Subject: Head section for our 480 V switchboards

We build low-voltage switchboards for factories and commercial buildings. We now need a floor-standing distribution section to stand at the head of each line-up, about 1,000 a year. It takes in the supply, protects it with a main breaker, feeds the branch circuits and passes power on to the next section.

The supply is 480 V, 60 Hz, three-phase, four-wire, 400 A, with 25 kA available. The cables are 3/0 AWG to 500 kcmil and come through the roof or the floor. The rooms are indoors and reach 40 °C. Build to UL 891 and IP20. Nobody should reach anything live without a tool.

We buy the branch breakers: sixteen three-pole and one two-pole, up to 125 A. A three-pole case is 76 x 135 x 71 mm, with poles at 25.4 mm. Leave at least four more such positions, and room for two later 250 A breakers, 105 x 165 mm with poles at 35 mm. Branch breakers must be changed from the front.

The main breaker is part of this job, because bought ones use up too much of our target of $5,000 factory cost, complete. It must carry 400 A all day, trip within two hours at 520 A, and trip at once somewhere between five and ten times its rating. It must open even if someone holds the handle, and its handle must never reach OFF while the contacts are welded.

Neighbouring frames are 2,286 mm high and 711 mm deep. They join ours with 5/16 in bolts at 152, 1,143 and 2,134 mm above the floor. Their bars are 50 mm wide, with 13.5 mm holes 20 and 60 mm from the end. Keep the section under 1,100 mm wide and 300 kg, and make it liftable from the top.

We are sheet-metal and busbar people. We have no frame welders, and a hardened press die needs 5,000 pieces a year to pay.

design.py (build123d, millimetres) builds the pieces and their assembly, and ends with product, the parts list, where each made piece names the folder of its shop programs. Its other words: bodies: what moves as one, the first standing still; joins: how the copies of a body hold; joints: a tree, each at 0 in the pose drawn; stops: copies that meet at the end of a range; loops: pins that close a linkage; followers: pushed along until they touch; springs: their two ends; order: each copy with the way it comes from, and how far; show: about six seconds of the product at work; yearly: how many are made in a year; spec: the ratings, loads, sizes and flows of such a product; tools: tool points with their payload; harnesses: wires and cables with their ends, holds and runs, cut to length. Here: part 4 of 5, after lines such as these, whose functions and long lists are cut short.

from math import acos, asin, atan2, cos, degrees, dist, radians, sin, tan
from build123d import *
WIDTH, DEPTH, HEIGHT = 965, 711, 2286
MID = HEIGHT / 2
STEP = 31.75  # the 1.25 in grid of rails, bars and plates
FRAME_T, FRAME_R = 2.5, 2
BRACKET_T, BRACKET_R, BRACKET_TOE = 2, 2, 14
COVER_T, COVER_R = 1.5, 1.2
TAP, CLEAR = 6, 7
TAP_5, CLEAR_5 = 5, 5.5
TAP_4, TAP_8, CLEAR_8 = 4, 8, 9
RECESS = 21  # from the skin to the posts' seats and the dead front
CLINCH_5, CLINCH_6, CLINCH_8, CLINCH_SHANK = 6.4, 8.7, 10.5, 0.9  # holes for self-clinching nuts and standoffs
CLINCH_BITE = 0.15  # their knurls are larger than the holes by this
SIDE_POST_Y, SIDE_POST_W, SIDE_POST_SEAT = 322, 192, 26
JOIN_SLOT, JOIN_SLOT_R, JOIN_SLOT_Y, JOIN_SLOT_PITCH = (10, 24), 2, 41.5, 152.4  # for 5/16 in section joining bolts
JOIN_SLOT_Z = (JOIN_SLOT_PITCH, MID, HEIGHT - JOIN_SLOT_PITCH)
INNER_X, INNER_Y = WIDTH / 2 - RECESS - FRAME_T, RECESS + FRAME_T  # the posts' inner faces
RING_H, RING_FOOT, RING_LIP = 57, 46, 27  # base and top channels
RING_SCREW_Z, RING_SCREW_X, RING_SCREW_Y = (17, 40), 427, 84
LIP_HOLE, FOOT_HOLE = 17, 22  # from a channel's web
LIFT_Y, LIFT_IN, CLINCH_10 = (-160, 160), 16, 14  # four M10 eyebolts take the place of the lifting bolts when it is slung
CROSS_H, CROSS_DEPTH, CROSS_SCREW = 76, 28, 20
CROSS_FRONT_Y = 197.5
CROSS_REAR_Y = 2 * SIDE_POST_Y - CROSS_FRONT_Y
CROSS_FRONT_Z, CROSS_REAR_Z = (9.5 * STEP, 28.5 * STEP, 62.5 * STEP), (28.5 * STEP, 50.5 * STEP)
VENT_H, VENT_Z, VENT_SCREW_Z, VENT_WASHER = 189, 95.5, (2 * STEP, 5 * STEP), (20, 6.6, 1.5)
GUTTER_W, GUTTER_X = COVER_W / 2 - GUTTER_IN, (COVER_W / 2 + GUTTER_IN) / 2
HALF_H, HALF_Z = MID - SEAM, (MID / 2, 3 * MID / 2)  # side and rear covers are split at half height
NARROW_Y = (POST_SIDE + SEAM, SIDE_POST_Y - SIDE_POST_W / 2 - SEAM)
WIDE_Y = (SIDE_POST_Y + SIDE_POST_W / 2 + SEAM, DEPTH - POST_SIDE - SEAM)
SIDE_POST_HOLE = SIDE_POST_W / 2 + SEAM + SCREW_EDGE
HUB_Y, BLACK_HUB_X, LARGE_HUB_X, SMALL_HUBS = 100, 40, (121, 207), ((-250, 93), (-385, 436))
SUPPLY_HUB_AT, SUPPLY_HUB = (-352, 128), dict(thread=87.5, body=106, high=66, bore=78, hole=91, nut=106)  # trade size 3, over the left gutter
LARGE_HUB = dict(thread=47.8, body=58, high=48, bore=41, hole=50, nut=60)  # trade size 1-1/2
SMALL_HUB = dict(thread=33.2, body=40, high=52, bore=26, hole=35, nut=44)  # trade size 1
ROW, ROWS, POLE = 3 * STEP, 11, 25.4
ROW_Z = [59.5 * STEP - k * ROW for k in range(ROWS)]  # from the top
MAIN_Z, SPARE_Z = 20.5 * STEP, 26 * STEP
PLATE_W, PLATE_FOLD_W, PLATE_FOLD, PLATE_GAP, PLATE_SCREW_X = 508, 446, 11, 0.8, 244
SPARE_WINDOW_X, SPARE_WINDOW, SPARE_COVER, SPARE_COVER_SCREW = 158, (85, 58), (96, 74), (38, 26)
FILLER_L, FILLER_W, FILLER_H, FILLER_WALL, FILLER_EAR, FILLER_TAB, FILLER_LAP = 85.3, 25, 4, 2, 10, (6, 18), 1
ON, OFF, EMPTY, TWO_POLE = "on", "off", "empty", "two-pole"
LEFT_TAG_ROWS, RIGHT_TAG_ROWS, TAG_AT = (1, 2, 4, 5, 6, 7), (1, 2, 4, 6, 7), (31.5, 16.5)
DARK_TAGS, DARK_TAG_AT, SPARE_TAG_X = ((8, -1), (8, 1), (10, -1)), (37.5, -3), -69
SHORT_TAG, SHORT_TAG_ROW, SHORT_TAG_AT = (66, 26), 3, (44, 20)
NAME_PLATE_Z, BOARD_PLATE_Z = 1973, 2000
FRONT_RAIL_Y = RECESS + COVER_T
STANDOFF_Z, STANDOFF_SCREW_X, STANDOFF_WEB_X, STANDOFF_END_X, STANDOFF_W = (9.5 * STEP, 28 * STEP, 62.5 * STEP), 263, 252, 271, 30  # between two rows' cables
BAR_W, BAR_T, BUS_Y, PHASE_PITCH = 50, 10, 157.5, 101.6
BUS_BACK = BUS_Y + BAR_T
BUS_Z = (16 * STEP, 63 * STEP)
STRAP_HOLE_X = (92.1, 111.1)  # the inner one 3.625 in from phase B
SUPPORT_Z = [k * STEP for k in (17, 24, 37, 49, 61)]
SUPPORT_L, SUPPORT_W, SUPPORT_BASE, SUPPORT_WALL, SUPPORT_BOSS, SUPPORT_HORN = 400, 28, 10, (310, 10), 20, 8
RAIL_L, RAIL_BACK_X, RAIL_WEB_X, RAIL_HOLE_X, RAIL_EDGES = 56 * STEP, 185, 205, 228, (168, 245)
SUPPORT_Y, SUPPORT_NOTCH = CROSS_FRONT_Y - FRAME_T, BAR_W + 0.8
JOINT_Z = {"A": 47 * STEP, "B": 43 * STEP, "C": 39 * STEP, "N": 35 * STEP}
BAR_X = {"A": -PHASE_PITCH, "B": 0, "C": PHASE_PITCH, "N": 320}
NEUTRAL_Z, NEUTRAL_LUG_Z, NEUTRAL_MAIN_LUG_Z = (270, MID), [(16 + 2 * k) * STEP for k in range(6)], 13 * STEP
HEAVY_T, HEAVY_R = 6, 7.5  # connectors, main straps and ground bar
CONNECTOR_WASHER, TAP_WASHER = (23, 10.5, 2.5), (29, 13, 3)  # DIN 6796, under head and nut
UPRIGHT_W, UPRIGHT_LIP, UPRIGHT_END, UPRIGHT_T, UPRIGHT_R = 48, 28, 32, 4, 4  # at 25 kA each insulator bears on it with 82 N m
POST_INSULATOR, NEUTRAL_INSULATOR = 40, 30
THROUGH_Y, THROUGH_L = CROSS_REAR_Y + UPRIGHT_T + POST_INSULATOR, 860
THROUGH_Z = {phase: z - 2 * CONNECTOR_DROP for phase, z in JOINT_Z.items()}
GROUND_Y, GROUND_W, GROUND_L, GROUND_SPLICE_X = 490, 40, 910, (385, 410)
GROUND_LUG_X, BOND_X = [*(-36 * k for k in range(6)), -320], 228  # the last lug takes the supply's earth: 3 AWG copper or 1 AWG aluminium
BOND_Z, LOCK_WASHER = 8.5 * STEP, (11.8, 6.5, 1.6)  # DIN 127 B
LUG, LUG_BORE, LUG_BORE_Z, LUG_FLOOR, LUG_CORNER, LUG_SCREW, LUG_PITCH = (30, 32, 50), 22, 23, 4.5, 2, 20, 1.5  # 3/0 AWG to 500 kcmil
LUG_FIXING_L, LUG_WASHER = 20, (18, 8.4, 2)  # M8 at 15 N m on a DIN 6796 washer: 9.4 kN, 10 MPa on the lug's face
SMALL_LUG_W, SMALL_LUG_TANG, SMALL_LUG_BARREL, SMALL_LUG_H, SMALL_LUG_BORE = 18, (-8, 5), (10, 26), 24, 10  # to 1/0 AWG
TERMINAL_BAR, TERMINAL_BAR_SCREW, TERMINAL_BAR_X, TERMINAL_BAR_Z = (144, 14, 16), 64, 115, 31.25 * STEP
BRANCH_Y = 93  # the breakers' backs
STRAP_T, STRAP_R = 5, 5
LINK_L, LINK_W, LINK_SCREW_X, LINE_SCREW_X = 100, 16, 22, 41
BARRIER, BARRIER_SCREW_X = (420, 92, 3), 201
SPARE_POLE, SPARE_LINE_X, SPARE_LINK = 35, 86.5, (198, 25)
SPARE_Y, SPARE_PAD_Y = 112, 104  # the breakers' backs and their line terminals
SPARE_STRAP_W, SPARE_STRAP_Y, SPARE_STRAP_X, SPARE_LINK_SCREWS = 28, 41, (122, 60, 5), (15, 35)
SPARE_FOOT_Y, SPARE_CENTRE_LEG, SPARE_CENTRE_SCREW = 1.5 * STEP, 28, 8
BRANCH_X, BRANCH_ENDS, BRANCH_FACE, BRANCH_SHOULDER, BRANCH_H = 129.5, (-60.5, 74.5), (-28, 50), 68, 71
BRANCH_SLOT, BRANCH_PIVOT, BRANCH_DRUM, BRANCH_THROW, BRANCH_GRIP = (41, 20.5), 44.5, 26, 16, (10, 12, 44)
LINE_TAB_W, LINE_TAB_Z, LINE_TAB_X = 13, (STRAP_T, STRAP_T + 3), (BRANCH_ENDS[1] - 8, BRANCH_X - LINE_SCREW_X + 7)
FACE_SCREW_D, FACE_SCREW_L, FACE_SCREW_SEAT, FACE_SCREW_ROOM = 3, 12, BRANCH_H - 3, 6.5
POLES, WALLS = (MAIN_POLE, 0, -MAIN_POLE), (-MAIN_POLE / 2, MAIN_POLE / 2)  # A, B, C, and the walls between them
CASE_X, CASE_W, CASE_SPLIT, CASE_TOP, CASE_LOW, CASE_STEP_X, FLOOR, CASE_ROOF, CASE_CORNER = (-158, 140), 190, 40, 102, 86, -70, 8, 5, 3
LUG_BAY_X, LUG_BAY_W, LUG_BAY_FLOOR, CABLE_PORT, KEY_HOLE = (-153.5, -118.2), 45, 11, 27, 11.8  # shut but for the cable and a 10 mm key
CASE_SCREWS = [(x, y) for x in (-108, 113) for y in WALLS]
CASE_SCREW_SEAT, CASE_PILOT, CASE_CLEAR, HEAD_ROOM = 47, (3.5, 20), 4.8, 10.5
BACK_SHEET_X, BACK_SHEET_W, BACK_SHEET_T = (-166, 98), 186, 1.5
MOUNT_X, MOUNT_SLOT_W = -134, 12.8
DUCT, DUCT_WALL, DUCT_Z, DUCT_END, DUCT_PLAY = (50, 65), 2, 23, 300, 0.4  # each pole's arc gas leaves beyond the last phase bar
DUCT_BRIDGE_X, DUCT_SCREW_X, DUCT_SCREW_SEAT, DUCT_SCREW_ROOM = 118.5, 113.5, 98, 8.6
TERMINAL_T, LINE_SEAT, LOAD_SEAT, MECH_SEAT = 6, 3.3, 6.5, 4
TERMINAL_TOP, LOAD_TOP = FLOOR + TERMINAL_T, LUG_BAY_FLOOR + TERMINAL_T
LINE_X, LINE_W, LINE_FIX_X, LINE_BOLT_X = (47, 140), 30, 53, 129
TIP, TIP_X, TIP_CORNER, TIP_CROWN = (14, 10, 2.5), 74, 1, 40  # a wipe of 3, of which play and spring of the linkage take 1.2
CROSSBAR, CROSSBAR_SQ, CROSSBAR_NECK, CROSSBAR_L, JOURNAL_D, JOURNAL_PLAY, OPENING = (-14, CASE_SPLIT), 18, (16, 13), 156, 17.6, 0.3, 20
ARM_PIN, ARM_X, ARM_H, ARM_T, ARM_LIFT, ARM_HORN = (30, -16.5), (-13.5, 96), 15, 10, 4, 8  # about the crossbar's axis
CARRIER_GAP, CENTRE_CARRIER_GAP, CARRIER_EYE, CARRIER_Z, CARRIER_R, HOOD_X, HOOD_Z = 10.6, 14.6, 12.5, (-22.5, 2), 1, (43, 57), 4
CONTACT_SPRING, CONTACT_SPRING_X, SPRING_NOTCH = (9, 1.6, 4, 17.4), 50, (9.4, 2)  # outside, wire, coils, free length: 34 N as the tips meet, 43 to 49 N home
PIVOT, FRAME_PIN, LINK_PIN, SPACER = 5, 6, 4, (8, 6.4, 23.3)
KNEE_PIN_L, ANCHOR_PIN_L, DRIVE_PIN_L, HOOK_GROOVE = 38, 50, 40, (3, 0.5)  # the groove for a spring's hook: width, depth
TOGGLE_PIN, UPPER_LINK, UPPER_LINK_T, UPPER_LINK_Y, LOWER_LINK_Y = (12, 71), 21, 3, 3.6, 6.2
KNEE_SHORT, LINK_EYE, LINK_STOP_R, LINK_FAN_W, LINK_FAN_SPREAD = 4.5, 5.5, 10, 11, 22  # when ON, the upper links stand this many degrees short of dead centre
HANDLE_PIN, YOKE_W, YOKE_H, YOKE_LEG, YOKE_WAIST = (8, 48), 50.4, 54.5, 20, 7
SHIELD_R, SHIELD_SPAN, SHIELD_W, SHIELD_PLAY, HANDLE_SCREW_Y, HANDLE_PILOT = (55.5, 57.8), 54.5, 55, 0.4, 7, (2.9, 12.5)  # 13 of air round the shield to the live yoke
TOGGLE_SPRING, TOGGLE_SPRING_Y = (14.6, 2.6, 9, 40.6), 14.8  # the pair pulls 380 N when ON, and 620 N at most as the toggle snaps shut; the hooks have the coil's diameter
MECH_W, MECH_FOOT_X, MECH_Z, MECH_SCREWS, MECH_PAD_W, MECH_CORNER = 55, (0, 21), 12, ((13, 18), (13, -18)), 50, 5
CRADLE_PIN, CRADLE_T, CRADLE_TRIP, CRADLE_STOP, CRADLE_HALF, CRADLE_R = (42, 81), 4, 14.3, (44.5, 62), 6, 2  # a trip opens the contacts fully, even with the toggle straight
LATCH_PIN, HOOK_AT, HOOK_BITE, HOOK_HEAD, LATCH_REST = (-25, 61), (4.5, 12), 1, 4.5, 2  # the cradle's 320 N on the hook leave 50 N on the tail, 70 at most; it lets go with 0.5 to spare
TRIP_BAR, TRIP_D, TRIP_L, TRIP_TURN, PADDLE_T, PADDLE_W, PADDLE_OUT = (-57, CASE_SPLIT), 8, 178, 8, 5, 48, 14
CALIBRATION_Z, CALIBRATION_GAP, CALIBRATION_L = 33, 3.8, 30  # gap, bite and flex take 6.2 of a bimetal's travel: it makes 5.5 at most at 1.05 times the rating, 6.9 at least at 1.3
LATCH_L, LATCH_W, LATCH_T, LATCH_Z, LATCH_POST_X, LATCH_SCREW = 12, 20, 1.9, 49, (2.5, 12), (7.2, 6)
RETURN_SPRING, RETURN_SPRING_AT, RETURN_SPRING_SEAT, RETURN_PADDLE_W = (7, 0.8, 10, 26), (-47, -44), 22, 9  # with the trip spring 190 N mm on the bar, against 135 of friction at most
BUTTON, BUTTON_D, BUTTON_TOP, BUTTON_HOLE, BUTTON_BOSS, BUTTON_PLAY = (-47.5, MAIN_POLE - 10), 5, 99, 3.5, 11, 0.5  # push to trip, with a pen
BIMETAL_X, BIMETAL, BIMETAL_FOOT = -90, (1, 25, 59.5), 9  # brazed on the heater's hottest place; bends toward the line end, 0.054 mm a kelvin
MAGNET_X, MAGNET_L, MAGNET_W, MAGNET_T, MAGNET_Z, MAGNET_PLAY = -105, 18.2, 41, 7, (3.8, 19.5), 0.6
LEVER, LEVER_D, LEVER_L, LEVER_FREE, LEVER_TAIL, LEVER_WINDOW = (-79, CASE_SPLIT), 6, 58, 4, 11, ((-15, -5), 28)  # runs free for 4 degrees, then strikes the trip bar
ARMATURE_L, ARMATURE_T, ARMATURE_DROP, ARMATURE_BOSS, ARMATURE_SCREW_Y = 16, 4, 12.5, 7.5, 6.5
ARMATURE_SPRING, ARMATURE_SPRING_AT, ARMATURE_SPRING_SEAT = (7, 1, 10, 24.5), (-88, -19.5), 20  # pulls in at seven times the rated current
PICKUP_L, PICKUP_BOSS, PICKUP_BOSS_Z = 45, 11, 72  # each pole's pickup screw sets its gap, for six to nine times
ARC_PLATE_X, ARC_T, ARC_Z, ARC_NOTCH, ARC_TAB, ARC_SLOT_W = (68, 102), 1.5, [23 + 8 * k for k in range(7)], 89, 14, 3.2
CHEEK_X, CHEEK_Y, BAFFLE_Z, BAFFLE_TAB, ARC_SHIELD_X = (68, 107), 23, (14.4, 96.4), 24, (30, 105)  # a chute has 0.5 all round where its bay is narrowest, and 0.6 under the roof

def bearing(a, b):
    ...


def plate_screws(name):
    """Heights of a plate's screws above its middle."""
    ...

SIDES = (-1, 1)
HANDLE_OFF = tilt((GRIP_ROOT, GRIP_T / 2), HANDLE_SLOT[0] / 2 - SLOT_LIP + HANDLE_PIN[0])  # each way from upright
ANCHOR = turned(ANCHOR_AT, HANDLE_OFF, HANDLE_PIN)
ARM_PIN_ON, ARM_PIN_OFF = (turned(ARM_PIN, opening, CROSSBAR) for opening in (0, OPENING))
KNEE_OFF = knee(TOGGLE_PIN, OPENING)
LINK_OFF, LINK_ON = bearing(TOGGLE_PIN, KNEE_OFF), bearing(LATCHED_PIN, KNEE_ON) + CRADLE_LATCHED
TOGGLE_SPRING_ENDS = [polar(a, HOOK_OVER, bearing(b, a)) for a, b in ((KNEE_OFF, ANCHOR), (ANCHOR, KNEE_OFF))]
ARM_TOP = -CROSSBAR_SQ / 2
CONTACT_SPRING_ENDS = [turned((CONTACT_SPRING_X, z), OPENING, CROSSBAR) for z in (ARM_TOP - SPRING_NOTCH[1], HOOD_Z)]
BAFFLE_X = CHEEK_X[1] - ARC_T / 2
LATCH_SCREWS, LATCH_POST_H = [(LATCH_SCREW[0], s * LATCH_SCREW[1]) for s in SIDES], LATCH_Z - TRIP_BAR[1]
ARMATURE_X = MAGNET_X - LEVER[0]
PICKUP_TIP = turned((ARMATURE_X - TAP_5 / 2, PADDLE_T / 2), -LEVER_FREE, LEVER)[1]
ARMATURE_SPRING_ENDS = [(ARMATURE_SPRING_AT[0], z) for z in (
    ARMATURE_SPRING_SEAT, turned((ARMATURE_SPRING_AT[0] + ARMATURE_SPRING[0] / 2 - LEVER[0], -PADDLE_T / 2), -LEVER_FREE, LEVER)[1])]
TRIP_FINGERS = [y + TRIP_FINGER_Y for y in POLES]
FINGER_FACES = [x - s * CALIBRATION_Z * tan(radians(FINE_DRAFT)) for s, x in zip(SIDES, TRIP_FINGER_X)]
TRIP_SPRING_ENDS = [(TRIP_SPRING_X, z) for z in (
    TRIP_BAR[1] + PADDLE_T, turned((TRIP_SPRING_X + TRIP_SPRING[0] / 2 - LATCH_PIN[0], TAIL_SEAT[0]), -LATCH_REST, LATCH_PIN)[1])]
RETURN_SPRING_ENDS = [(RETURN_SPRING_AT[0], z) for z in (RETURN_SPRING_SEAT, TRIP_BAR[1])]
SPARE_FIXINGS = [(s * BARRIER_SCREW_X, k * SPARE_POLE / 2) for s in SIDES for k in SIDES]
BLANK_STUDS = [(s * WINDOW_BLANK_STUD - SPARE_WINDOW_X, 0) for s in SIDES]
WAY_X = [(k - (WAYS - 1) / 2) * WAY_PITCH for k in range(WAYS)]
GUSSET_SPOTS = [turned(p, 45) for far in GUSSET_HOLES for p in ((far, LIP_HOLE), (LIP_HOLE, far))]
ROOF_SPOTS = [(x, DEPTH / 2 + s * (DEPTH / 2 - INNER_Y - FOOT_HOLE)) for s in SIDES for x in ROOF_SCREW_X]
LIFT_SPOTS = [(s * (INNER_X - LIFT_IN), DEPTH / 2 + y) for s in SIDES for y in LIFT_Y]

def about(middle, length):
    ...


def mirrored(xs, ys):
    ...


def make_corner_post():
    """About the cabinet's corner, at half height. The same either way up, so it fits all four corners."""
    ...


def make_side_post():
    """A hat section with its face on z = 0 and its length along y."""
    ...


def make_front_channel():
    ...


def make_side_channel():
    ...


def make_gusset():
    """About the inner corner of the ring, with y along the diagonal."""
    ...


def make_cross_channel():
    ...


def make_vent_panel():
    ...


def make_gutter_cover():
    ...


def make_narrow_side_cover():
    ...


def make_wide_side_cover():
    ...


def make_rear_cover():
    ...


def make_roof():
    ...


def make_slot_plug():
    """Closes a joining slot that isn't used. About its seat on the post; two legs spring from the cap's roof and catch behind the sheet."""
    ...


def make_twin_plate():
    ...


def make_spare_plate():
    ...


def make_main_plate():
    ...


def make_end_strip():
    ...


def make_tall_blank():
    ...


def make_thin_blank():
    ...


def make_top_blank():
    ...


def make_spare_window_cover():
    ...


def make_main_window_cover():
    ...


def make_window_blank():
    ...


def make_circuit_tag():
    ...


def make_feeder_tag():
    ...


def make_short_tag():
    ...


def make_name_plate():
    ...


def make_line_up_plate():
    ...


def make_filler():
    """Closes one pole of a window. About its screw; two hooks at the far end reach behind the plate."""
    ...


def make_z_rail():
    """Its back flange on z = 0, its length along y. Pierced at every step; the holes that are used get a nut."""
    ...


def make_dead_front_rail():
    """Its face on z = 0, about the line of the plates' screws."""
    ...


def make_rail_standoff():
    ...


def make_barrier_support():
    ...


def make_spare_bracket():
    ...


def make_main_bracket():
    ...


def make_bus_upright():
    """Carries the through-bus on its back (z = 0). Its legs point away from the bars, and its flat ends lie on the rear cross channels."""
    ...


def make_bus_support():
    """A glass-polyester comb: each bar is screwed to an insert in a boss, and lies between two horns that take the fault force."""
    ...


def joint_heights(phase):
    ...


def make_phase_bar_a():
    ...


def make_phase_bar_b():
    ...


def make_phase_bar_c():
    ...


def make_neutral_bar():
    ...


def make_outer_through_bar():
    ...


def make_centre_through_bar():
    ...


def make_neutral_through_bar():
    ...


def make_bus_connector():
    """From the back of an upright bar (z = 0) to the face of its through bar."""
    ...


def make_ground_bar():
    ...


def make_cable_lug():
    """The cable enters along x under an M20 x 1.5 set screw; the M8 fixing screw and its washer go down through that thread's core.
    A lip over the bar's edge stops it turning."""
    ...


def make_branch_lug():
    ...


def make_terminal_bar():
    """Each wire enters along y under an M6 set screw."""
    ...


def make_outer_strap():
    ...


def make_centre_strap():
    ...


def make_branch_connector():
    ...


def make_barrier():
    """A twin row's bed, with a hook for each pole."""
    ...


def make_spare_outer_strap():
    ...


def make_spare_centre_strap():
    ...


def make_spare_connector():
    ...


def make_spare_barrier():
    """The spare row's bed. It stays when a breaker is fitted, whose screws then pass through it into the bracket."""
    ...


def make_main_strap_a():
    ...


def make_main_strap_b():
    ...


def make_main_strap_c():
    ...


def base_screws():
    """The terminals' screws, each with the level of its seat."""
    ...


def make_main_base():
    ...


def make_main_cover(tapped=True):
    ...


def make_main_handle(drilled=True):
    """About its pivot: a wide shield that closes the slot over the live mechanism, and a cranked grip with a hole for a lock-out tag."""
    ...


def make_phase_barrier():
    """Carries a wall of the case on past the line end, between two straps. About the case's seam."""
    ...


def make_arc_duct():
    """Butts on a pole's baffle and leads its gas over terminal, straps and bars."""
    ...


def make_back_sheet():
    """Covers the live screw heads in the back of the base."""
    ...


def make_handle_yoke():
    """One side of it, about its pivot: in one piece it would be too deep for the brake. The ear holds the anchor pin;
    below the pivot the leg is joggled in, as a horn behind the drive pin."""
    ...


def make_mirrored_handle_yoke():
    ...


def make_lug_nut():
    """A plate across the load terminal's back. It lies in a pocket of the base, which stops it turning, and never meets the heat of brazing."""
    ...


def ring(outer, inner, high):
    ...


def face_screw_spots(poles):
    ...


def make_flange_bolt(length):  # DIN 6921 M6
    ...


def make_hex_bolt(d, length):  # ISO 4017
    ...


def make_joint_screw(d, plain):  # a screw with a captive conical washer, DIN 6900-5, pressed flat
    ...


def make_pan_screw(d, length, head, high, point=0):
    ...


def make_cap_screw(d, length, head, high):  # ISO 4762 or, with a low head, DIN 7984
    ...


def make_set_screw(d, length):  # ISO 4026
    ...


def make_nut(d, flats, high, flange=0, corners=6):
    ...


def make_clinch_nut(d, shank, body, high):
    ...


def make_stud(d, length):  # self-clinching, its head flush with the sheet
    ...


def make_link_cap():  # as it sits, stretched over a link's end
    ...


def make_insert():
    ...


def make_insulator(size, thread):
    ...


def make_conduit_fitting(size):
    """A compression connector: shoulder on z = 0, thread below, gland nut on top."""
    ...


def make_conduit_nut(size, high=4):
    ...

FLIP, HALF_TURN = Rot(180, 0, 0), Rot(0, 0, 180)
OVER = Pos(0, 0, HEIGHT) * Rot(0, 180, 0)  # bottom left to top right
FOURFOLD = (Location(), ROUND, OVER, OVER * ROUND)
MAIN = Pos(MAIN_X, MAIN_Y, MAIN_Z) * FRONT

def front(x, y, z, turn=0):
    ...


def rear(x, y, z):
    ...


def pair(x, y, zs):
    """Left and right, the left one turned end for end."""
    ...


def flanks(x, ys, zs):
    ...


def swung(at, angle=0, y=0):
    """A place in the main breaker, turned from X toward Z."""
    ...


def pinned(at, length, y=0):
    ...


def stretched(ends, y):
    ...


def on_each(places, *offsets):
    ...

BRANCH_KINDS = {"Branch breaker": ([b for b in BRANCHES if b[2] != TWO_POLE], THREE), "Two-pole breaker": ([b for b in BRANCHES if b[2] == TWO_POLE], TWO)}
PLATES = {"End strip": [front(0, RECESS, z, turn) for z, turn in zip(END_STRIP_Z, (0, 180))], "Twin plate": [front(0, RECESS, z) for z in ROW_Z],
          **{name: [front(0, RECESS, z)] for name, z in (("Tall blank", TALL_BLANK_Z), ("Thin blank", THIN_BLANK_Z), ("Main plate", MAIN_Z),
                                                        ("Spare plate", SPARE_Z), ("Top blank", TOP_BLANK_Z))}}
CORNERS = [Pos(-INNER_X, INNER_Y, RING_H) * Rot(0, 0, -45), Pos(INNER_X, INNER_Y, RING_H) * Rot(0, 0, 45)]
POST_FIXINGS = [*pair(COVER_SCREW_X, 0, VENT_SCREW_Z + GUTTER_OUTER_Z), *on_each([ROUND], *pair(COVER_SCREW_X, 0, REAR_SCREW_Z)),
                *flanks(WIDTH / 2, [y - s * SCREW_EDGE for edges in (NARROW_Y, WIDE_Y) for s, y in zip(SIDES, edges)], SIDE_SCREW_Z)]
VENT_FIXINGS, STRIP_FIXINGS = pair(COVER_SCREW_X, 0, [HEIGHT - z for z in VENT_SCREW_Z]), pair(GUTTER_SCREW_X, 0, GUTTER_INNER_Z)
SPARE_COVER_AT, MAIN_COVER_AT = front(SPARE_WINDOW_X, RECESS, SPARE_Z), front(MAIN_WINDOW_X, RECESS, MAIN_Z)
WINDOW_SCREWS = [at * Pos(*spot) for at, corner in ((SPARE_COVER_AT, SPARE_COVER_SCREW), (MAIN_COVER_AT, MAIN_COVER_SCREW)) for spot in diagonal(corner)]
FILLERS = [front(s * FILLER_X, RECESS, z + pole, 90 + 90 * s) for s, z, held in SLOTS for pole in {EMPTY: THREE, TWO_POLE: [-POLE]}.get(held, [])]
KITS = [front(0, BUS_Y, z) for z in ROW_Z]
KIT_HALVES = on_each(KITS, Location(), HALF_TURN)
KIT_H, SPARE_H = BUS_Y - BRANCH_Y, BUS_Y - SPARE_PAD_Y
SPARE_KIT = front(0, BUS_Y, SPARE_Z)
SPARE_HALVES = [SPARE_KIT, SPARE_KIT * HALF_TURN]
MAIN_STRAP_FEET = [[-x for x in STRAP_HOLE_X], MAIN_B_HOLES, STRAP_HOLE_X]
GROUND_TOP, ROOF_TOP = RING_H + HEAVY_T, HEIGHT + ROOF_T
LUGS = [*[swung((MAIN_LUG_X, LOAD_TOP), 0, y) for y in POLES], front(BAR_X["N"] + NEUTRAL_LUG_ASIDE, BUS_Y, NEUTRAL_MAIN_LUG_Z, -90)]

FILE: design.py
SMALL_LUGS = [front(BAR_X["N"], BUS_Y, z) for z in NEUTRAL_LUG_Z] + [Pos(x, GROUND_Y, GROUND_TOP) * Rot(0, 0, -90) for x in GROUND_LUG_X]
TERMINAL_BARS = [front(BAR_X["N"], BUS_Y, TERMINAL_BAR_Z, 90), Pos(TERMINAL_BAR_X, GROUND_Y, GROUND_TOP)]
BONDS = [Pos(s * BOND_X, GROUND_Y, GROUND_TOP) for s in SIDES] + pair(RAIL_HOLE_X, BUS_Y, [BOND_Z])
PLATE_FIXINGS = [place * Pos(*spot) for name, places in PLATES.items() for place in places for spot in mirrored([PLATE_SCREW_X], plate_screws(name))]
KIT_FEET = pair(RAIL_HOLE_X, BUS_Y, [*ROW_Z, *about(SPARE_Z, STEP)]) + [front(-RAIL_HOLE_X, BUS_Y, z) for z in about(MAIN_Z, 2 * STEP)]
STANDOFF_FEET, SUPPORT_FEET = pair(RAIL_HOLE_X, BUS_Y, STANDOFF_Z), pair(RAIL_BACK_X, SUPPORT_Y, SUPPORT_Z)
JOINT_FRONTS = [front(x, BUS_Y, z) for phase, x in BAR_X.items() for z in joint_heights(phase)]
TAP_FRONTS = [front(BAR_X[phase], THROUGH_Y - HEAVY_T, z) for phase, z in THROUGH_Z.items()]
JOINT_BACKS, TAP_BACKS = (on_each(fronts, Pos(0, 0, -BAR_T - HEAVY_T) * FLIP) for fronts in (JOINT_FRONTS, TAP_FRONTS))
BEHIND_RAIL = Pos(0, 0, -FRAME_T) * FLIP
HUBS = {"Conduit fitting": [(x, HUB_Y) for x in LARGE_HUB_X], "Nylon conduit fitting": [(BLACK_HUB_X, HUB_Y)], "Small conduit fitting": SMALL_HUBS,
        "Supply conduit fitting": [SUPPLY_HUB_AT]}
ARMS = [swung(CROSSBAR, OPENING, y) for y in POLES]
HANDLE_AT = swung(HANDLE_PIN, HANDLE_OFF)
LATCH_AT = swung((TRIP_BAR[0], LATCH_Z))
LEVERS = [swung(LEVER, -LEVER_FREE, y) for y in POLES]
ARMATURES = on_each(LEVERS, Pos(ARMATURE_X, 0, -ARMATURE_DROP) * FLIP)

PLACES = {
    "Corner post": on_each(FOURFOLD, Pos(-WIDTH / 2, 0, MID)),
    "Side post": flanks(WIDTH / 2, [SIDE_POST_Y], [MID]),
    "Front channel": on_each(FOURFOLD, Pos(0, INNER_Y, 0)),
    "Side channel": on_each(FOURFOLD, Pos(-INNER_X, DEPTH / 2, 0) * Rot(0, 0, -90)),
    "Gusset": on_each(FOURFOLD, *CORNERS),
    "Gusset screw": on_each(on_each(FOURFOLD, *CORNERS), *[Pos(*spot, FRAME_T) for spot in GUSSET_SPOTS]),
    "Post screw": on_each(FOURFOLD, *pair(RING_SCREW_X, RECESS, RING_SCREW_Z), *flanks(INNER_X + FRAME_T, [RING_SCREW_Y], RING_SCREW_Z))
    + flanks(INNER_X + FRAME_T, [SIDE_POST_Y + s * SIDE_POST_HOLE for s in SIDES], [RING_H / 2, HEIGHT - RING_H / 2]),
    "Cross channel": [front(0, CROSS_FRONT_Y, z) for z in CROSS_FRONT_Z] + [rear(0, CROSS_REAR_Y, z) for z in CROSS_REAR_Z],
    "Cross channel screw": [place for s, zs in zip(SIDES, (CROSS_FRONT_Z, CROSS_REAR_Z))
                            for place in flanks(INNER_X + FRAME_T, [SIDE_POST_Y + s * SIDE_POST_HOLE], [z + k * CROSS_SCREW for z in zs for k in SIDES])],
    "Vent panel": [front(0, 0, VENT_Z), front(0, 0, HEIGHT - VENT_Z, 180)],
    "Gutter cover": pair(GUTTER_X, 0, [MID]),
    "Narrow side cover": on_each((Location(), OVER), *flanks(WIDTH / 2, [sum(NARROW_Y) / 2], HALF_Z[:1])),
    "Wide side cover": on_each((Location(), OVER), *flanks(WIDTH / 2, [sum(WIDE_Y) / 2], HALF_Z[:1])),
    "Rear cover": [rear(0, DEPTH, z) for z in HALF_Z],
    "Slot plug": on_each(flanks(WIDTH / 2, [JOIN_SLOT_Y, *about(SIDE_POST_Y, JOIN_SLOT_PITCH), DEPTH - JOIN_SLOT_Y], JOIN_SLOT_Z), Rot(0, 0, 90)),
    "Post standoff": on_each(POST_FIXINGS + VENT_FIXINGS, Pos(0, 0, -RECESS - FRAME_T)),
    "End strip standoff": on_each(STRIP_FIXINGS, Pos(0, 0, -RECESS - COVER_T)),
    "Cover screw": POST_FIXINGS + STRIP_FIXINGS,
    "Vent washer": VENT_FIXINGS,
    "Vent screw": on_each(VENT_FIXINGS, Pos(0, 0, VENT_WASHER[2])),
    "Roof": [Pos(0, 0, HEIGHT)],
    "Roof screw": [Pos(*spot, ROOF_TOP) for spot in ROOF_SPOTS],
    "Lifting bolt": [Pos(*spot, ROOF_TOP) for spot in LIFT_SPOTS],
    "Lifting nut": [Pos(*spot, HEIGHT - FRAME_T) * FLIP for spot in LIFT_SPOTS],
    **{name: [Pos(*spot, ROOF_TOP) for spot in spots] for name, spots in HUBS.items()},

    "Conduit nut": [Pos(x, HUB_Y, HEIGHT) * FLIP for x in (BLACK_HUB_X, *LARGE_HUB_X)],
    "Small conduit nut": [Pos(*spot, HEIGHT) * FLIP for spot in SMALL_HUBS],
    "Supply conduit nut": [Pos(*SUPPLY_HUB_AT, HEIGHT) * FLIP],
    **PLATES,
    "Plate screw": PLATE_FIXINGS,
    "Spare window cover": [SPARE_COVER_AT],
    "Main window cover": [MAIN_COVER_AT],
    "Window cover screw": on_each(WINDOW_SCREWS, Pos(0, 0, COVER_T)),
    "Window cover nut": on_each(WINDOW_SCREWS, Pos(0, 0, -COVER_T) * FLIP),
    "Window blank": [front(-SPARE_WINDOW_X, RECESS + 2 * COVER_T, SPARE_Z)],
    "Window blank stud": [rear(x, RECESS, SPARE_Z) for x, _ in BLANK_STUDS],
    "Window blank nut": [rear(x, RECESS + 2 * COVER_T, SPARE_Z) for x, _ in BLANK_STUDS],
    "Filler": FILLERS,
    "Filler screw": on_each(FILLERS, Pos(0, 0, FILLER_WALL)),
    "Circuit tag": [front(s * TAG_AT[0], RECESS, ROW_Z[row] + s * TAG_AT[1]) for s, rows in zip(SIDES, (LEFT_TAG_ROWS, RIGHT_TAG_ROWS)) for row in rows]
    + [front(SPARE_TAG_X, RECESS, SPARE_Z)],
    "Feeder tag": [front(s * DARK_TAG_AT[0], RECESS, ROW_Z[row] + DARK_TAG_AT[1]) for row, s in DARK_TAGS],
    "Short tag": [front(SHORT_TAG_AT[0], RECESS, ROW_Z[SHORT_TAG_ROW] + SHORT_TAG_AT[1])],
    "Name plate": [front(0, RECESS, NAME_PLATE_Z)],
    "Line-up plate": [front(GUTTER_X, 0, BOARD_PLATE_Z)],
    "Z-rail": pair(RAIL_WEB_X, CROSS_FRONT_Y, [MID]),
    "Z-rail nut": on_each(KIT_FEET + STANDOFF_FEET + SUPPORT_FEET + BONDS[2:], BEHIND_RAIL),
    "Z-rail screw": pair(RAIL_BACK_X, SUPPORT_Y, [z + s * STEP / 2 for z in CROSS_FRONT_Z for s in SIDES]),
    "Dead-front rail": pair(PLATE_SCREW_X, FRONT_RAIL_Y, [MID]),
    "Dead-front nut": on_each(PLATE_FIXINGS, Pos(0, 0, -COVER_T) * BEHIND_RAIL),
    "Dead-front screw": pair(STANDOFF_SCREW_X, FRONT_RAIL_Y, STANDOFF_Z),
    "Rail standoff": STANDOFF_FEET,
    "Barrier support": pair(RAIL_HOLE_X, BUS_Y, ROW_Z),
    "Spare bracket": pair(RAIL_HOLE_X, BUS_Y, [SPARE_Z]),
    "Main bracket": [front(-RAIL_HOLE_X, BUS_Y, MAIN_Z, 180)],
    "Main bracket nut": [MAIN * Pos(MOUNT_X, y, -BACK_SHEET_T - BRACKET_T) * FLIP for y in WALLS],
    "Bracket screw": on_each(KIT_FEET, Pos(0, 0, BRACKET_T)) + on_each(STANDOFF_FEET, Pos(0, 0, FRAME_T)),
    "Bus upright": [rear(s * RAIL_BACK_X, CROSS_REAR_Y + UPRIGHT_T, sum(CROSS_REAR_Z) / 2) for s in SIDES],
    "Upright screw": [rear(x, CROSS_REAR_Y + UPRIGHT_T, z + k) for z in CROSS_REAR_Z for x, k in mirrored([RAIL_BACK_X], [-STEP / 2, STEP / 2])],
    "Bus support": [front(0, SUPPORT_Y, z) for z in SUPPORT_Z],
    "Support insert": [front(BAR_X[phase], BUS_BACK, z) for z in SUPPORT_Z for phase in "ABC"],
    "Support screw": on_each(SUPPORT_FEET, Pos(0, 0, SUPPORT_BASE)),
    **{f"Phase bar {phase}": [front(BAR_X[phase], BUS_BACK, sum(BUS_Z) / 2)] for phase in "ABC"},
    "Bar screw": [front(BAR_X[phase], BUS_Y, z) for phase in "ABC" for z in SUPPORT_Z],
    "Neutral bar": [front(BAR_X["N"], BUS_BACK, sum(NEUTRAL_Z) / 2)],
    "Neutral insulator": [front(BAR_X["N"], CROSS_FRONT_Y, z) for z in CROSS_FRONT_Z[:2]],
    "Neutral foot bolt": [rear(BAR_X["N"], CROSS_FRONT_Y + FRAME_T, z) for z in CROSS_FRONT_Z[:2]],
    "Neutral bar bolt": [front(BAR_X["N"], BUS_Y, z) for z in CROSS_FRONT_Z[:2]],
    "Bus connector": [front(BAR_X[phase], BUS_BACK, z) for phase, z in JOINT_Z.items()],
    "Connector bolt": on_each(JOINT_FRONTS, Pos(0, 0, CONNECTOR_WASHER[2])),
    "Connector washer": JOINT_FRONTS + JOINT_BACKS,
    "Connector nut": on_each(JOINT_BACKS, Pos(0, 0, CONNECTOR_WASHER[2])),
    "Outer through bar": [rear(0, THROUGH_Y, THROUGH_Z["A"]), rear(0, THROUGH_Y, THROUGH_Z["C"]) * HALF_TURN],
    "Centre through bar": [rear(0, THROUGH_Y, THROUGH_Z["B"])],
    "Neutral through bar": [rear(0, THROUGH_Y, THROUGH_Z["N"]) * HALF_TURN],
    "Bus insulator": [rear(x, CROSS_REAR_Y + UPRIGHT_T, z) for x, z in mirrored([RAIL_BACK_X], THROUGH_Z.values())],
    "Insulator foot bolt": pair(RAIL_BACK_X, CROSS_REAR_Y, THROUGH_Z.values()),
    "Through bar bolt": [rear(x, THROUGH_Y + BAR_T, z) for x, z in mirrored([RAIL_BACK_X], THROUGH_Z.values())],
    "Tap bolt": on_each(TAP_FRONTS, Pos(0, 0, TAP_WASHER[2])),
    "Tap washer": TAP_FRONTS + TAP_BACKS,
    "Tap nut": on_each(TAP_BACKS, Pos(0, 0, TAP_WASHER[2])),
    "Ground bar": [Pos(0, GROUND_Y, RING_H)],
    "Ground bar screw": [Pos(s * (INNER_X - LIP_HOLE), GROUND_Y, GROUND_TOP) for s in SIDES],
    "Earth lock washer": BONDS,
    "Earth screw": on_each(BONDS, Pos(0, 0, LOCK_WASHER[2])),
    "Cable lug": LUGS,
    "Lug washer": on_each(LUGS, Pos(0, 0, LUG_FLOOR)),
    "Lug fixing screw": on_each(LUGS, Pos(0, 0, LUG_FLOOR + LUG_WASHER[2])),
    "Lug nut": on_each(LUGS[:3], Pos(0, 0, -TERMINAL_T) * FLIP),
    "Lug set screw": on_each(LUGS, Pos(0, 0, LUG[2])),
    "Branch lug": SMALL_LUGS,
    "Branch lug screw": on_each(SMALL_LUGS, Pos(0, 0, SMALL_LUG_TANG[1])),
    "Branch lug set screw": on_each(SMALL_LUGS, Pos(sum(SMALL_LUG_BARREL) / 2, 0, SMALL_LUG_H + 4)),
    "Terminal bar": TERMINAL_BARS,
    "Terminal bar screw": on_each(TERMINAL_BARS, *[Pos(s * TERMINAL_BAR_SCREW, 0, TERMINAL_BAR[2]) for s in SIDES]),
    "Terminal bar set screw": on_each(TERMINAL_BARS, *[Pos(x, 0, TERMINAL_BAR[2] + 4) for x in WAY_X]),
    "Outer strap": KIT_HALVES,
    "Centre strap": KITS,
    **{f"Main strap {phase}": [front(0, BUS_Y, MAIN_Z + y)] for phase, y in zip("ABC", POLES)},
    "Main strap nut": [MAIN * Pos(LINE_BOLT_X, y, FLOOR - HEAVY_T) * FLIP for y in POLES],
    "Spare outer strap": SPARE_HALVES,
    "Spare centre strap": [SPARE_KIT],
    "Spare connector": on_each(SPARE_HALVES, Pos(0, SPARE_POLE, SPARE_H - HEAVY_T)),
    "Spare connector screw": on_each(SPARE_HALVES, *[Pos(-x, SPARE_POLE, SPARE_H) for x in SPARE_LINK_SCREWS]),
    "Link cap": on_each(SPARE_HALVES, *[Pos(SPARE_LINK[0] / 2, k * SPARE_POLE, SPARE_H - HEAVY_T / 2) for k in (-1, 0, 1)]),
    "Strap screw": on_each(KIT_HALVES, *[Pos(-x, STEP, STRAP_T) for x in STRAP_HOLE_X]) + on_each(KITS, Pos(0, 0, STRAP_T))
    + on_each(SPARE_HALVES, *[Pos(-x, SPARE_FOOT_Y, HEAVY_T) for x in STRAP_HOLE_X], Pos(SPARE_CENTRE_SCREW, 0, HEAVY_T))
    + [front(x, BUS_Y - HEAVY_T, MAIN_Z + y) for feet, y in zip(MAIN_STRAP_FEET, POLES) for x in feet],
    "Barrier": on_each(KITS, Pos(0, 0, KIT_H)),
    "Spare barrier": [front(0, SPARE_Y, SPARE_Z)],
    "Spare barrier screw": [front(x, SPARE_Y, SPARE_Z + z) for x, z in SPARE_FIXINGS if x * z < 0],
    "Barrier screw": pair(BARRIER_SCREW_X, BRANCH_Y, ROW_Z),
    "Branch connector": on_each(KIT_HALVES, Pos(0, POLE, KIT_H)),
    "Branch connector screw": on_each(KIT_HALVES, Pos(-LINK_SCREW_X, POLE, KIT_H + STRAP_T)),
    "Line tab screw": [place * Pos(BRANCH_X - LINE_SCREW_X, y, LINE_TAB_Z[1]) for units, poles in BRANCH_KINDS.values() for place, _, _ in units for y in poles],
    "Main base": [MAIN],
    "Main cover": [MAIN],
    "Phase barrier": [MAIN * Pos(0, y, CASE_SPLIT) for y in WALLS],
    "Back sheet": [MAIN],
    "Case screw": [MAIN * Pos(*spot, CASE_SCREW_SEAT) for spot in CASE_SCREWS],
    "Main mounting screw": [MAIN * Pos(MOUNT_X, y, FLOOR) for y in WALLS],
    "Arc duct": [MAIN * Pos(0, y, DUCT_Z) for y in POLES],
    "Duct screw": [MAIN * Pos(DUCT_SCREW_X, y, DUCT_SCREW_SEAT) for y in POLES],
    "Main terminal screw": [MAIN * Pos(LINE_BOLT_X, y, TERMINAL_TOP) for y in POLES],
    "Main handle": [HANDLE_AT],
    "Handle yoke": [HANDLE_AT],
    "Mirrored handle yoke": [HANDLE_AT],
    "Handle screw": [HANDLE_AT * Pos(0, s * HANDLE_SCREW_Y, YOKE_H - BRACKET_T) * FLIP for s in SIDES],
    "Handle pin": [swung(HANDLE_PIN, 0, s * (MECH_W / 2 - BRACKET_T)) * Rot(-90 * s, 0, 0) for s in SIDES],
    "Anchor pin": [pinned(ANCHOR, 0)],
    "Mechanism frame": [MAIN],
    "Frame nut": [MAIN * Pos(*spot, MECH_Z + BRACKET_T) for spot in MECH_SCREWS],
    "Frame screw": [MAIN * Pos(*spot, MECH_SEAT) * FLIP for spot in MECH_SCREWS],
    "Cradle spacer": [pinned(pin, SPACER[2], s * (MECH_W - 2 * BRACKET_T + CRADLE_T) / 4) for pin in (CRADLE_PIN, LATCH_PIN) for s in SIDES],
    "Cradle": [swung(CRADLE_PIN)],
    "Cradle pin": [pinned(CRADLE_PIN, MECH_W)],
    "Cradle stop pin": [pinned(CRADLE_STOP, MECH_W)],
    "Primary latch": [swung(LATCH_PIN, -LATCH_REST)],
    "Latch pin": [pinned(LATCH_PIN, MECH_W)],
    "Toggle stop pin": [pinned((TOGGLE_PIN[0] - LINK_STOP_R, TOGGLE_PIN[1]), 10)],
    "Upper link": [swung(TOGGLE_PIN, LINK_OFF, s * UPPER_LINK_Y) for s in SIDES],
    "Toggle pin": [pinned(TOGGLE_PIN, 10)],
    "Lower link": [swung(KNEE_OFF, bearing(KNEE_OFF, ARM_PIN_OFF), s * LOWER_LINK_Y) for s in SIDES],
    "Knee pin": [pinned(KNEE_OFF, 0)],
    "Toggle spring": [stretched(TOGGLE_SPRING_ENDS, s * TOGGLE_SPRING_Y) for s in SIDES],
    "Crossbar": [swung(CROSSBAR, OPENING + 45)],
    "Arm carrier": ARMS[::2],
    "Centre carrier": ARMS[1:2],
    "Spring guide": on_each(ARMS, Pos(CONTACT_SPRING_X, 0, HOOD_Z + BRACKET_T)),
    "Contact arm": ARMS,
    "Braid block": on_each(ARMS, Pos(ARM_X[0], 0, ARM_TOP - ARM_H)),
    "Arm pin": [pinned(ARM_PIN_OFF, 16, y) for y in POLES[::2]],
    "Drive pin": [pinned(ARM_PIN_OFF, DRIVE_PIN_L)],
    "Contact spring": [stretched(CONTACT_SPRING_ENDS, y) for y in POLES],
    "Contact tip": on_each(ARMS, Pos(TIP_X - CROSSBAR[0], 0, ARM_TOP - ARM_H) * FLIP) + [MAIN * Pos(TIP_X, y, TERMINAL_TOP) for y in POLES],
    "Line terminal": [MAIN * Pos(0, y, FLOOR) for y in POLES],
    "Arc shield": [MAIN * Pos(0, y, TERMINAL_TOP) for y in POLES],
    "Load terminal": [MAIN * Pos(0, y, LUG_BAY_FLOOR) for y in POLES],
    "Heater": [MAIN * Pos(0, y, LUG_BAY_FLOOR) for y in POLES],
    "Base screw": [MAIN * Pos(*spot) * FLIP for spot in base_screws()],
    "Bimetal": [MAIN * Pos(BIMETAL_X, y, LOAD_TOP) for y in POLES],
    "Magnet yoke": [MAIN * Pos(MAGNET_X, y) for y in POLES],
    "Armature lever": LEVERS,
    "Armature": ARMATURES,
    "Armature screw": on_each(ARMATURES, *[Pos(0, s * ARMATURE_SCREW_Y, ARMATURE_T) for s in SIDES]),
    "Armature spring": [stretched(ARMATURE_SPRING_ENDS, y + ARMATURE_SPRING_AT[1]) for y in POLES],
    "Pickup screw": [MAIN * Pos(MAGNET_X, y, PICKUP_TIP + PICKUP_L) for y in POLES],
    "Trip bar": [swung(TRIP_BAR)],
    "Trip button": [MAIN * Pos(*BUTTON)],
    "Latch": [LATCH_AT],
    "Trip bar screw": [LATCH_AT * Pos(*spot) for spot in LATCH_SCREWS],
    "Calibration screw": [swung((BIMETAL_X + BIMETAL[0] / 2 + CALIBRATION_GAP, TRIP_BAR[1] + CALIBRATION_Z), -90, y) * Pos(0, 0, CALIBRATION_L) for y in TRIP_FINGERS],
    "Calibration nut": [swung((TRIP_BAR[0] + x, TRIP_BAR[1] + CALIBRATION_Z), -90 * s, y) * Rot(0, 0, 30) for s, x in zip(SIDES, FINGER_FACES) for y in TRIP_FINGERS],
    "Trip spring": [stretched(TRIP_SPRING_ENDS, 0)],
    "Return spring": [stretched(RETURN_SPRING_ENDS, RETURN_SPRING_AT[1])],
    "Arc plate": [MAIN * Pos(0, y, z) for y in POLES for z in ARC_Z],
    "Arc cheek": [MAIN * Pos(0, y + s * (CHEEK_Y + ARC_T / 2), 0) for y in POLES for s in SIDES],
    "Arc baffle": [MAIN * Pos(BAFFLE_X, y, sum(BAFFLE_Z) / 2) for y in POLES],
}
for kind, (units, poles) in BRANCH_KINDS.items():
    PLACES[f"{kind} case"] = PLACES[f"{kind} terminals"] = [place for place, _, _ in units]
    PLACES[f"{kind} face screw"] = on_each(PLACES[f"{kind} case"], *[Pos(*spot, FACE_SCREW_SEAT) for spot in face_screw_spots(poles)])
    PLACES[f"{kind} handle"] = [place * Pos(0, 0, BRANCH_PIVOT) * Rot(0, BRANCH_THROW if held == ON else -BRANCH_THROW, 0) for place, _, held in units]


def placed(name, piece):
    return [place * piece for place in PLACES[name]]


if __name__ == "__main__":
    short_screw, long_screw = (make_flange_bolt(length) for length in (12, 25))
    kit_screw, joint_screw, rail_nut = make_pan_screw(5, 10, 9.5, 3.7), make_joint_screw(6, make_hex_bolt(6, 16)), make_clinch_nut(TAP, CLINCH_6, 11, 4)
    small_nut = make_clinch_nut(TAP_5, CLINCH_5, 8.7, 2)
    assembly = Compound(children=[
        *placed("Corner post", make_corner_post()),  # Corner post
        *placed("Side post", make_side_post()),  # Side post
        *placed("Front channel", make_front_channel()),  # Front channel
        *placed("Side channel", make_side_channel()),  # Side channel
        *placed("Gusset", make_gusset()),  # Gusset
        *placed("Gusset screw", short_screw),  # Gusset screw
        *placed("Post screw", short_screw),  # Post screw
        *placed("Cross channel", make_cross_channel()),  # Cross channel
        *placed("Cross channel screw", short_screw),  # Cross channel screw
        *placed("Vent panel", make_vent_panel()),  # Vent panel
        *placed("Gutter cover", make_gutter_cover()),  # Gutter cover
        *placed("Narrow side cover", make_narrow_side_cover()),  # Narrow side cover
        *placed("Wide side cover", make_wide_side_cover()),  # Wide side cover
        *placed("Rear cover", make_rear_cover()),  # Rear cover
        *placed("Slot plug", make_slot_plug()),  # Slot plug
        *placed("Post standoff", ring(CLINCH_6 + CLINCH_BITE, TAP, RECESS + FRAME_T - COVER_T)),  # Post standoff
        *placed("End strip standoff", ring(CLINCH_6 + CLINCH_BITE, TAP, RECESS)),  # End strip standoff
        *placed("Cover screw", short_screw),  # Cover screw
        *placed("Vent washer", ring(*VENT_WASHER)),  # Vent washer
        *placed("Vent screw", short_screw),  # Vent screw
        *placed("Roof", make_roof()),  # Roof
        *placed("Roof screw", make_hex_bolt(6, 10)),  # Roof screw
        *placed("Lifting bolt", make_hex_bolt(10, 20)),  # Lifting bolt
        *placed("Lifting nut", make_clinch_nut(10, CLINCH_10, 17.4, 7.5)),  # Lifting nut
        *placed("Conduit fitting", make_conduit_fitting(LARGE_HUB)),  # Conduit fitting
        *placed("Nylon conduit fitting", make_conduit_fitting(LARGE_HUB)),  # Nylon conduit fitting
        *placed("Small conduit fitting", make_conduit_fitting(SMALL_HUB)),  # Small conduit fitting
        *placed("Supply conduit fitting", make_conduit_fitting(SUPPLY_HUB)),  # Supply conduit fitting
        *placed("Conduit nut", make_conduit_nut(LARGE_HUB)),  # Conduit nut
        *placed("Small conduit nut", make_conduit_nut(SMALL_HUB)),  # Small conduit nut
        *placed("Supply conduit nut", make_conduit_nut(SUPPLY_HUB, 8)),  # Supply conduit nut
        *placed("End strip", make_end_strip()),  # End strip
        *placed("Twin plate", make_twin_plate()),  # Twin plate
        *placed("Tall blank", make_tall_blank()),  # Tall blank
        *placed("Thin blank", make_thin_blank()),  # Thin blank
        *placed("Main plate", make_main_plate()),  # Main plate
        *placed("Spare plate", make_spare_plate()),  # Spare plate
        *placed("Top blank", make_top_blank()),  # Top blank
        *placed("Plate screw", short_screw),  # Plate screw
        *placed("Spare window cover", make_spare_window_cover()),  # Spare window cover
        *placed("Main window cover", make_main_window_cover()),  # Main window cover
        *placed("Window cover screw", kit_screw),  # Window cover screw
        *placed("Window cover nut", small_nut),  # Window cover nut
        *placed("Window blank", make_window_blank()),  # Window blank
        *placed("Window blank stud", make_stud(TAP_4, 10)),  # Window blank stud
        *placed("Window blank nut", make_nut(4, 7, 5)),  # Window blank nut
        *placed("Filler", make_filler()),  # Filler
        *placed("Filler screw", make_pan_screw(3.5, 9.5, 6.6, 2.9, 2.8)),  # Filler screw
        *placed("Circuit tag", make_circuit_tag()),  # Circuit tag
        *placed("Feeder tag", make_feeder_tag()),  # Feeder tag
        *placed("Short tag", make_short_tag()),  # Short tag
        *placed("Name plate", make_name_plate()),  # Name plate
        *placed("Line-up plate", make_line_up_plate()),  # Line-up plate
        *placed("Z-rail", make_z_rail()),  # Z-rail
        *placed("Z-rail nut", rail_nut),  # Z-rail nut
        *placed("Z-rail screw", short_screw),  # Z-rail screw
        *placed("Dead-front rail", make_dead_front_rail()),  # Dead-front rail
        *placed("Dead-front nut", rail_nut),  # Dead-front nut
        *placed("Dead-front screw", short_screw),  # Dead-front screw
        *placed("Rail standoff", make_rail_standoff()),  # Rail standoff
        *placed("Barrier support", make_barrier_support()),  # Barrier support
        *placed("Spare bracket", make_spare_bracket()),  # Spare bracket
        *placed("Main bracket", make_main_bracket()),  # Main bracket
        *placed("Main bracket nut", small_nut),  # Main bracket nut
        *placed("Bracket screw", short_screw),  # Bracket screw
        *placed("Bus upright", make_bus_upright()),  # Bus upright
        *placed("Upright screw", short_screw),  # Upright screw
        *placed("Bus support", make_bus_support()),  # Bus support
        *placed("Support insert", make_insert()),  # Support insert
        *placed("Support screw", long_screw),  # Support screw
        *placed("Phase bar A", make_phase_bar_a()),  # Phase bar A
        *placed("Phase bar B", make_phase_bar_b()),  # Phase bar B
        *placed("Phase bar C", make_phase_bar_c()),  # Phase bar C
        *placed("Bar screw", make_cap_screw(6, 25, 10, 6)),  # Bar screw
        *placed("Neutral bar", make_neutral_bar()),  # Neutral bar
        *placed("Neutral insulator", make_insulator(NEUTRAL_INSULATOR, 6)),  # Neutral insulator
        *placed("Neutral foot bolt", make_hex_bolt(6, 10)),  # Neutral foot bolt
        *placed("Neutral bar bolt", make_hex_bolt(6, 20)),  # Neutral bar bolt
        *placed("Bus connector", make_bus_connector()),  # Bus connector
        *placed("Connector bolt", make_hex_bolt(10, 35)),  # Connector bolt
        *placed("Connector washer", ring(*CONNECTOR_WASHER)),  # Connector washer
        *placed("Connector nut", make_nut(10, 16, 8.4)),  # Connector nut

        *placed("Outer through bar", make_outer_through_bar()),  # Outer through bar
        *placed("Centre through bar", make_centre_through_bar()),  # Centre through bar
        *placed("Neutral through bar", make_neutral_through_bar()),  # Neutral through bar
        *placed("Bus insulator", make_insulator(POST_INSULATOR, 8)),  # Bus insulator
        *placed("Insulator foot bolt", make_hex_bolt(8, 16)),  # Insulator foot bolt
        *placed("Through bar bolt", make_hex_bolt(8, 20)),  # Through bar bolt
        *placed("Tap bolt", make_hex_bolt(12, 35)),  # Tap bolt
        *placed("Tap washer", ring(*TAP_WASHER)),  # Tap washer
        *placed("Tap nut", make_nut(12, 18, 10.8)),  # Tap nut
        *placed("Ground bar", make_ground_bar()),  # Ground bar
        *placed("Ground bar screw", short_screw),  # Ground bar screw
        *placed("Earth lock washer", ring(*LOCK_WASHER)),  # Earth lock washer
        *placed("Earth screw", make_hex_bolt(6, 12)),  # Earth screw
        *placed("Cable lug", make_cable_lug()),  # Cable lug
        *placed("Lug washer", ring(*LUG_WASHER)),  # Lug washer
        *placed("Lug fixing screw", make_cap_screw(8, LUG_FIXING_L, 13, 5)),  # Lug fixing screw
        *placed("Lug nut", make_lug_nut()),  # Lug nut
        *placed("Lug set screw", make_set_screw(20, 20)),  # Lug set screw
        *placed("Branch lug", make_branch_lug()),  # Branch lug
        *placed("Branch lug screw", joint_screw),  # Branch lug screw
        *placed("Branch lug set screw", make_set_screw(8, 16)),  # Branch lug set screw
        *placed("Terminal bar", make_terminal_bar()),  # Terminal bar
        *placed("Terminal bar screw", make_joint_screw(6, make_hex_bolt(6, 30))),  # Terminal bar screw
        *placed("Terminal bar set screw", make_set_screw(6, 12)),  # Terminal bar set screw
        *placed("Outer strap", make_outer_strap()),  # Outer strap
        *placed("Centre strap", make_centre_strap()),  # Centre strap
        *placed("Main strap A", make_main_strap_a()),  # Main strap A
        *placed("Main strap B", make_main_strap_b()),  # Main strap B
        *placed("Main strap C", make_main_strap_c()),  # Main strap C
        *placed("Main strap nut", make_clinch_nut(TAP_8, CLINCH_8, 12.7, 5.5)),  # Main strap nut
        *placed("Spare outer strap", make_spare_outer_strap()),  # Spare outer strap
        *placed("Spare centre strap", make_spare_centre_strap()),  # Spare centre strap
        *placed("Spare connector", make_spare_connector()),  # Spare connector
        *placed("Spare connector screw", joint_screw),  # Spare connector screw
        *placed("Link cap", make_link_cap()),  # Link cap
        *placed("Strap screw", joint_screw),  # Strap screw
        *placed("Barrier", make_barrier()),  # Barrier
        *placed("Spare barrier", make_spare_barrier()),  # Spare barrier
        *placed("Spare barrier screw", kit_screw),  # Spare barrier screw
        *placed("Barrier screw", kit_screw),  # Barrier screw
        *placed("Branch connector", make_branch_connector()),  # Branch connector
        *placed("Branch connector screw", make_joint_screw(5, make_pan_screw(5, 12, 9.5, 3.7))),  # Branch connector screw
        *placed("Line tab screw", make_joint_screw(5, kit_screw)),  # Line tab screw
        *placed("Main base", make_main_base()),  # Main base
        *placed("Main cover", make_main_cover()),  # Main cover
        *placed("Phase barrier", make_phase_barrier()),  # Phase barrier
        *placed("Back sheet", make_back_sheet()),  # Back sheet
        *placed("Case screw", make_pan_screw(4.2, 25, 8, 3.5, 3.4)),  # Case screw
        *placed("Main mounting screw", make_joint_screw(5, make_pan_screw(5, 16, 9.5, 3.7))),  # Main mounting screw
        *placed("Arc duct", make_arc_duct()),  # Arc duct
        *placed("Duct screw", make_pan_screw(4, 12, 8, 3.1)),  # Duct screw
        *placed("Main terminal screw", make_joint_screw(8, make_hex_bolt(8, 20))),  # Main terminal screw
        *placed("Main handle", make_main_handle()),  # Main handle
        *placed("Handle yoke", make_handle_yoke()),  # Handle yoke
        *placed("Mirrored handle yoke", make_mirrored_handle_yoke()),  # Mirrored handle yoke
        *placed("Handle screw", make_pan_screw(3.5, 13, 6.6, 2.9, 2.8)),  # Handle screw
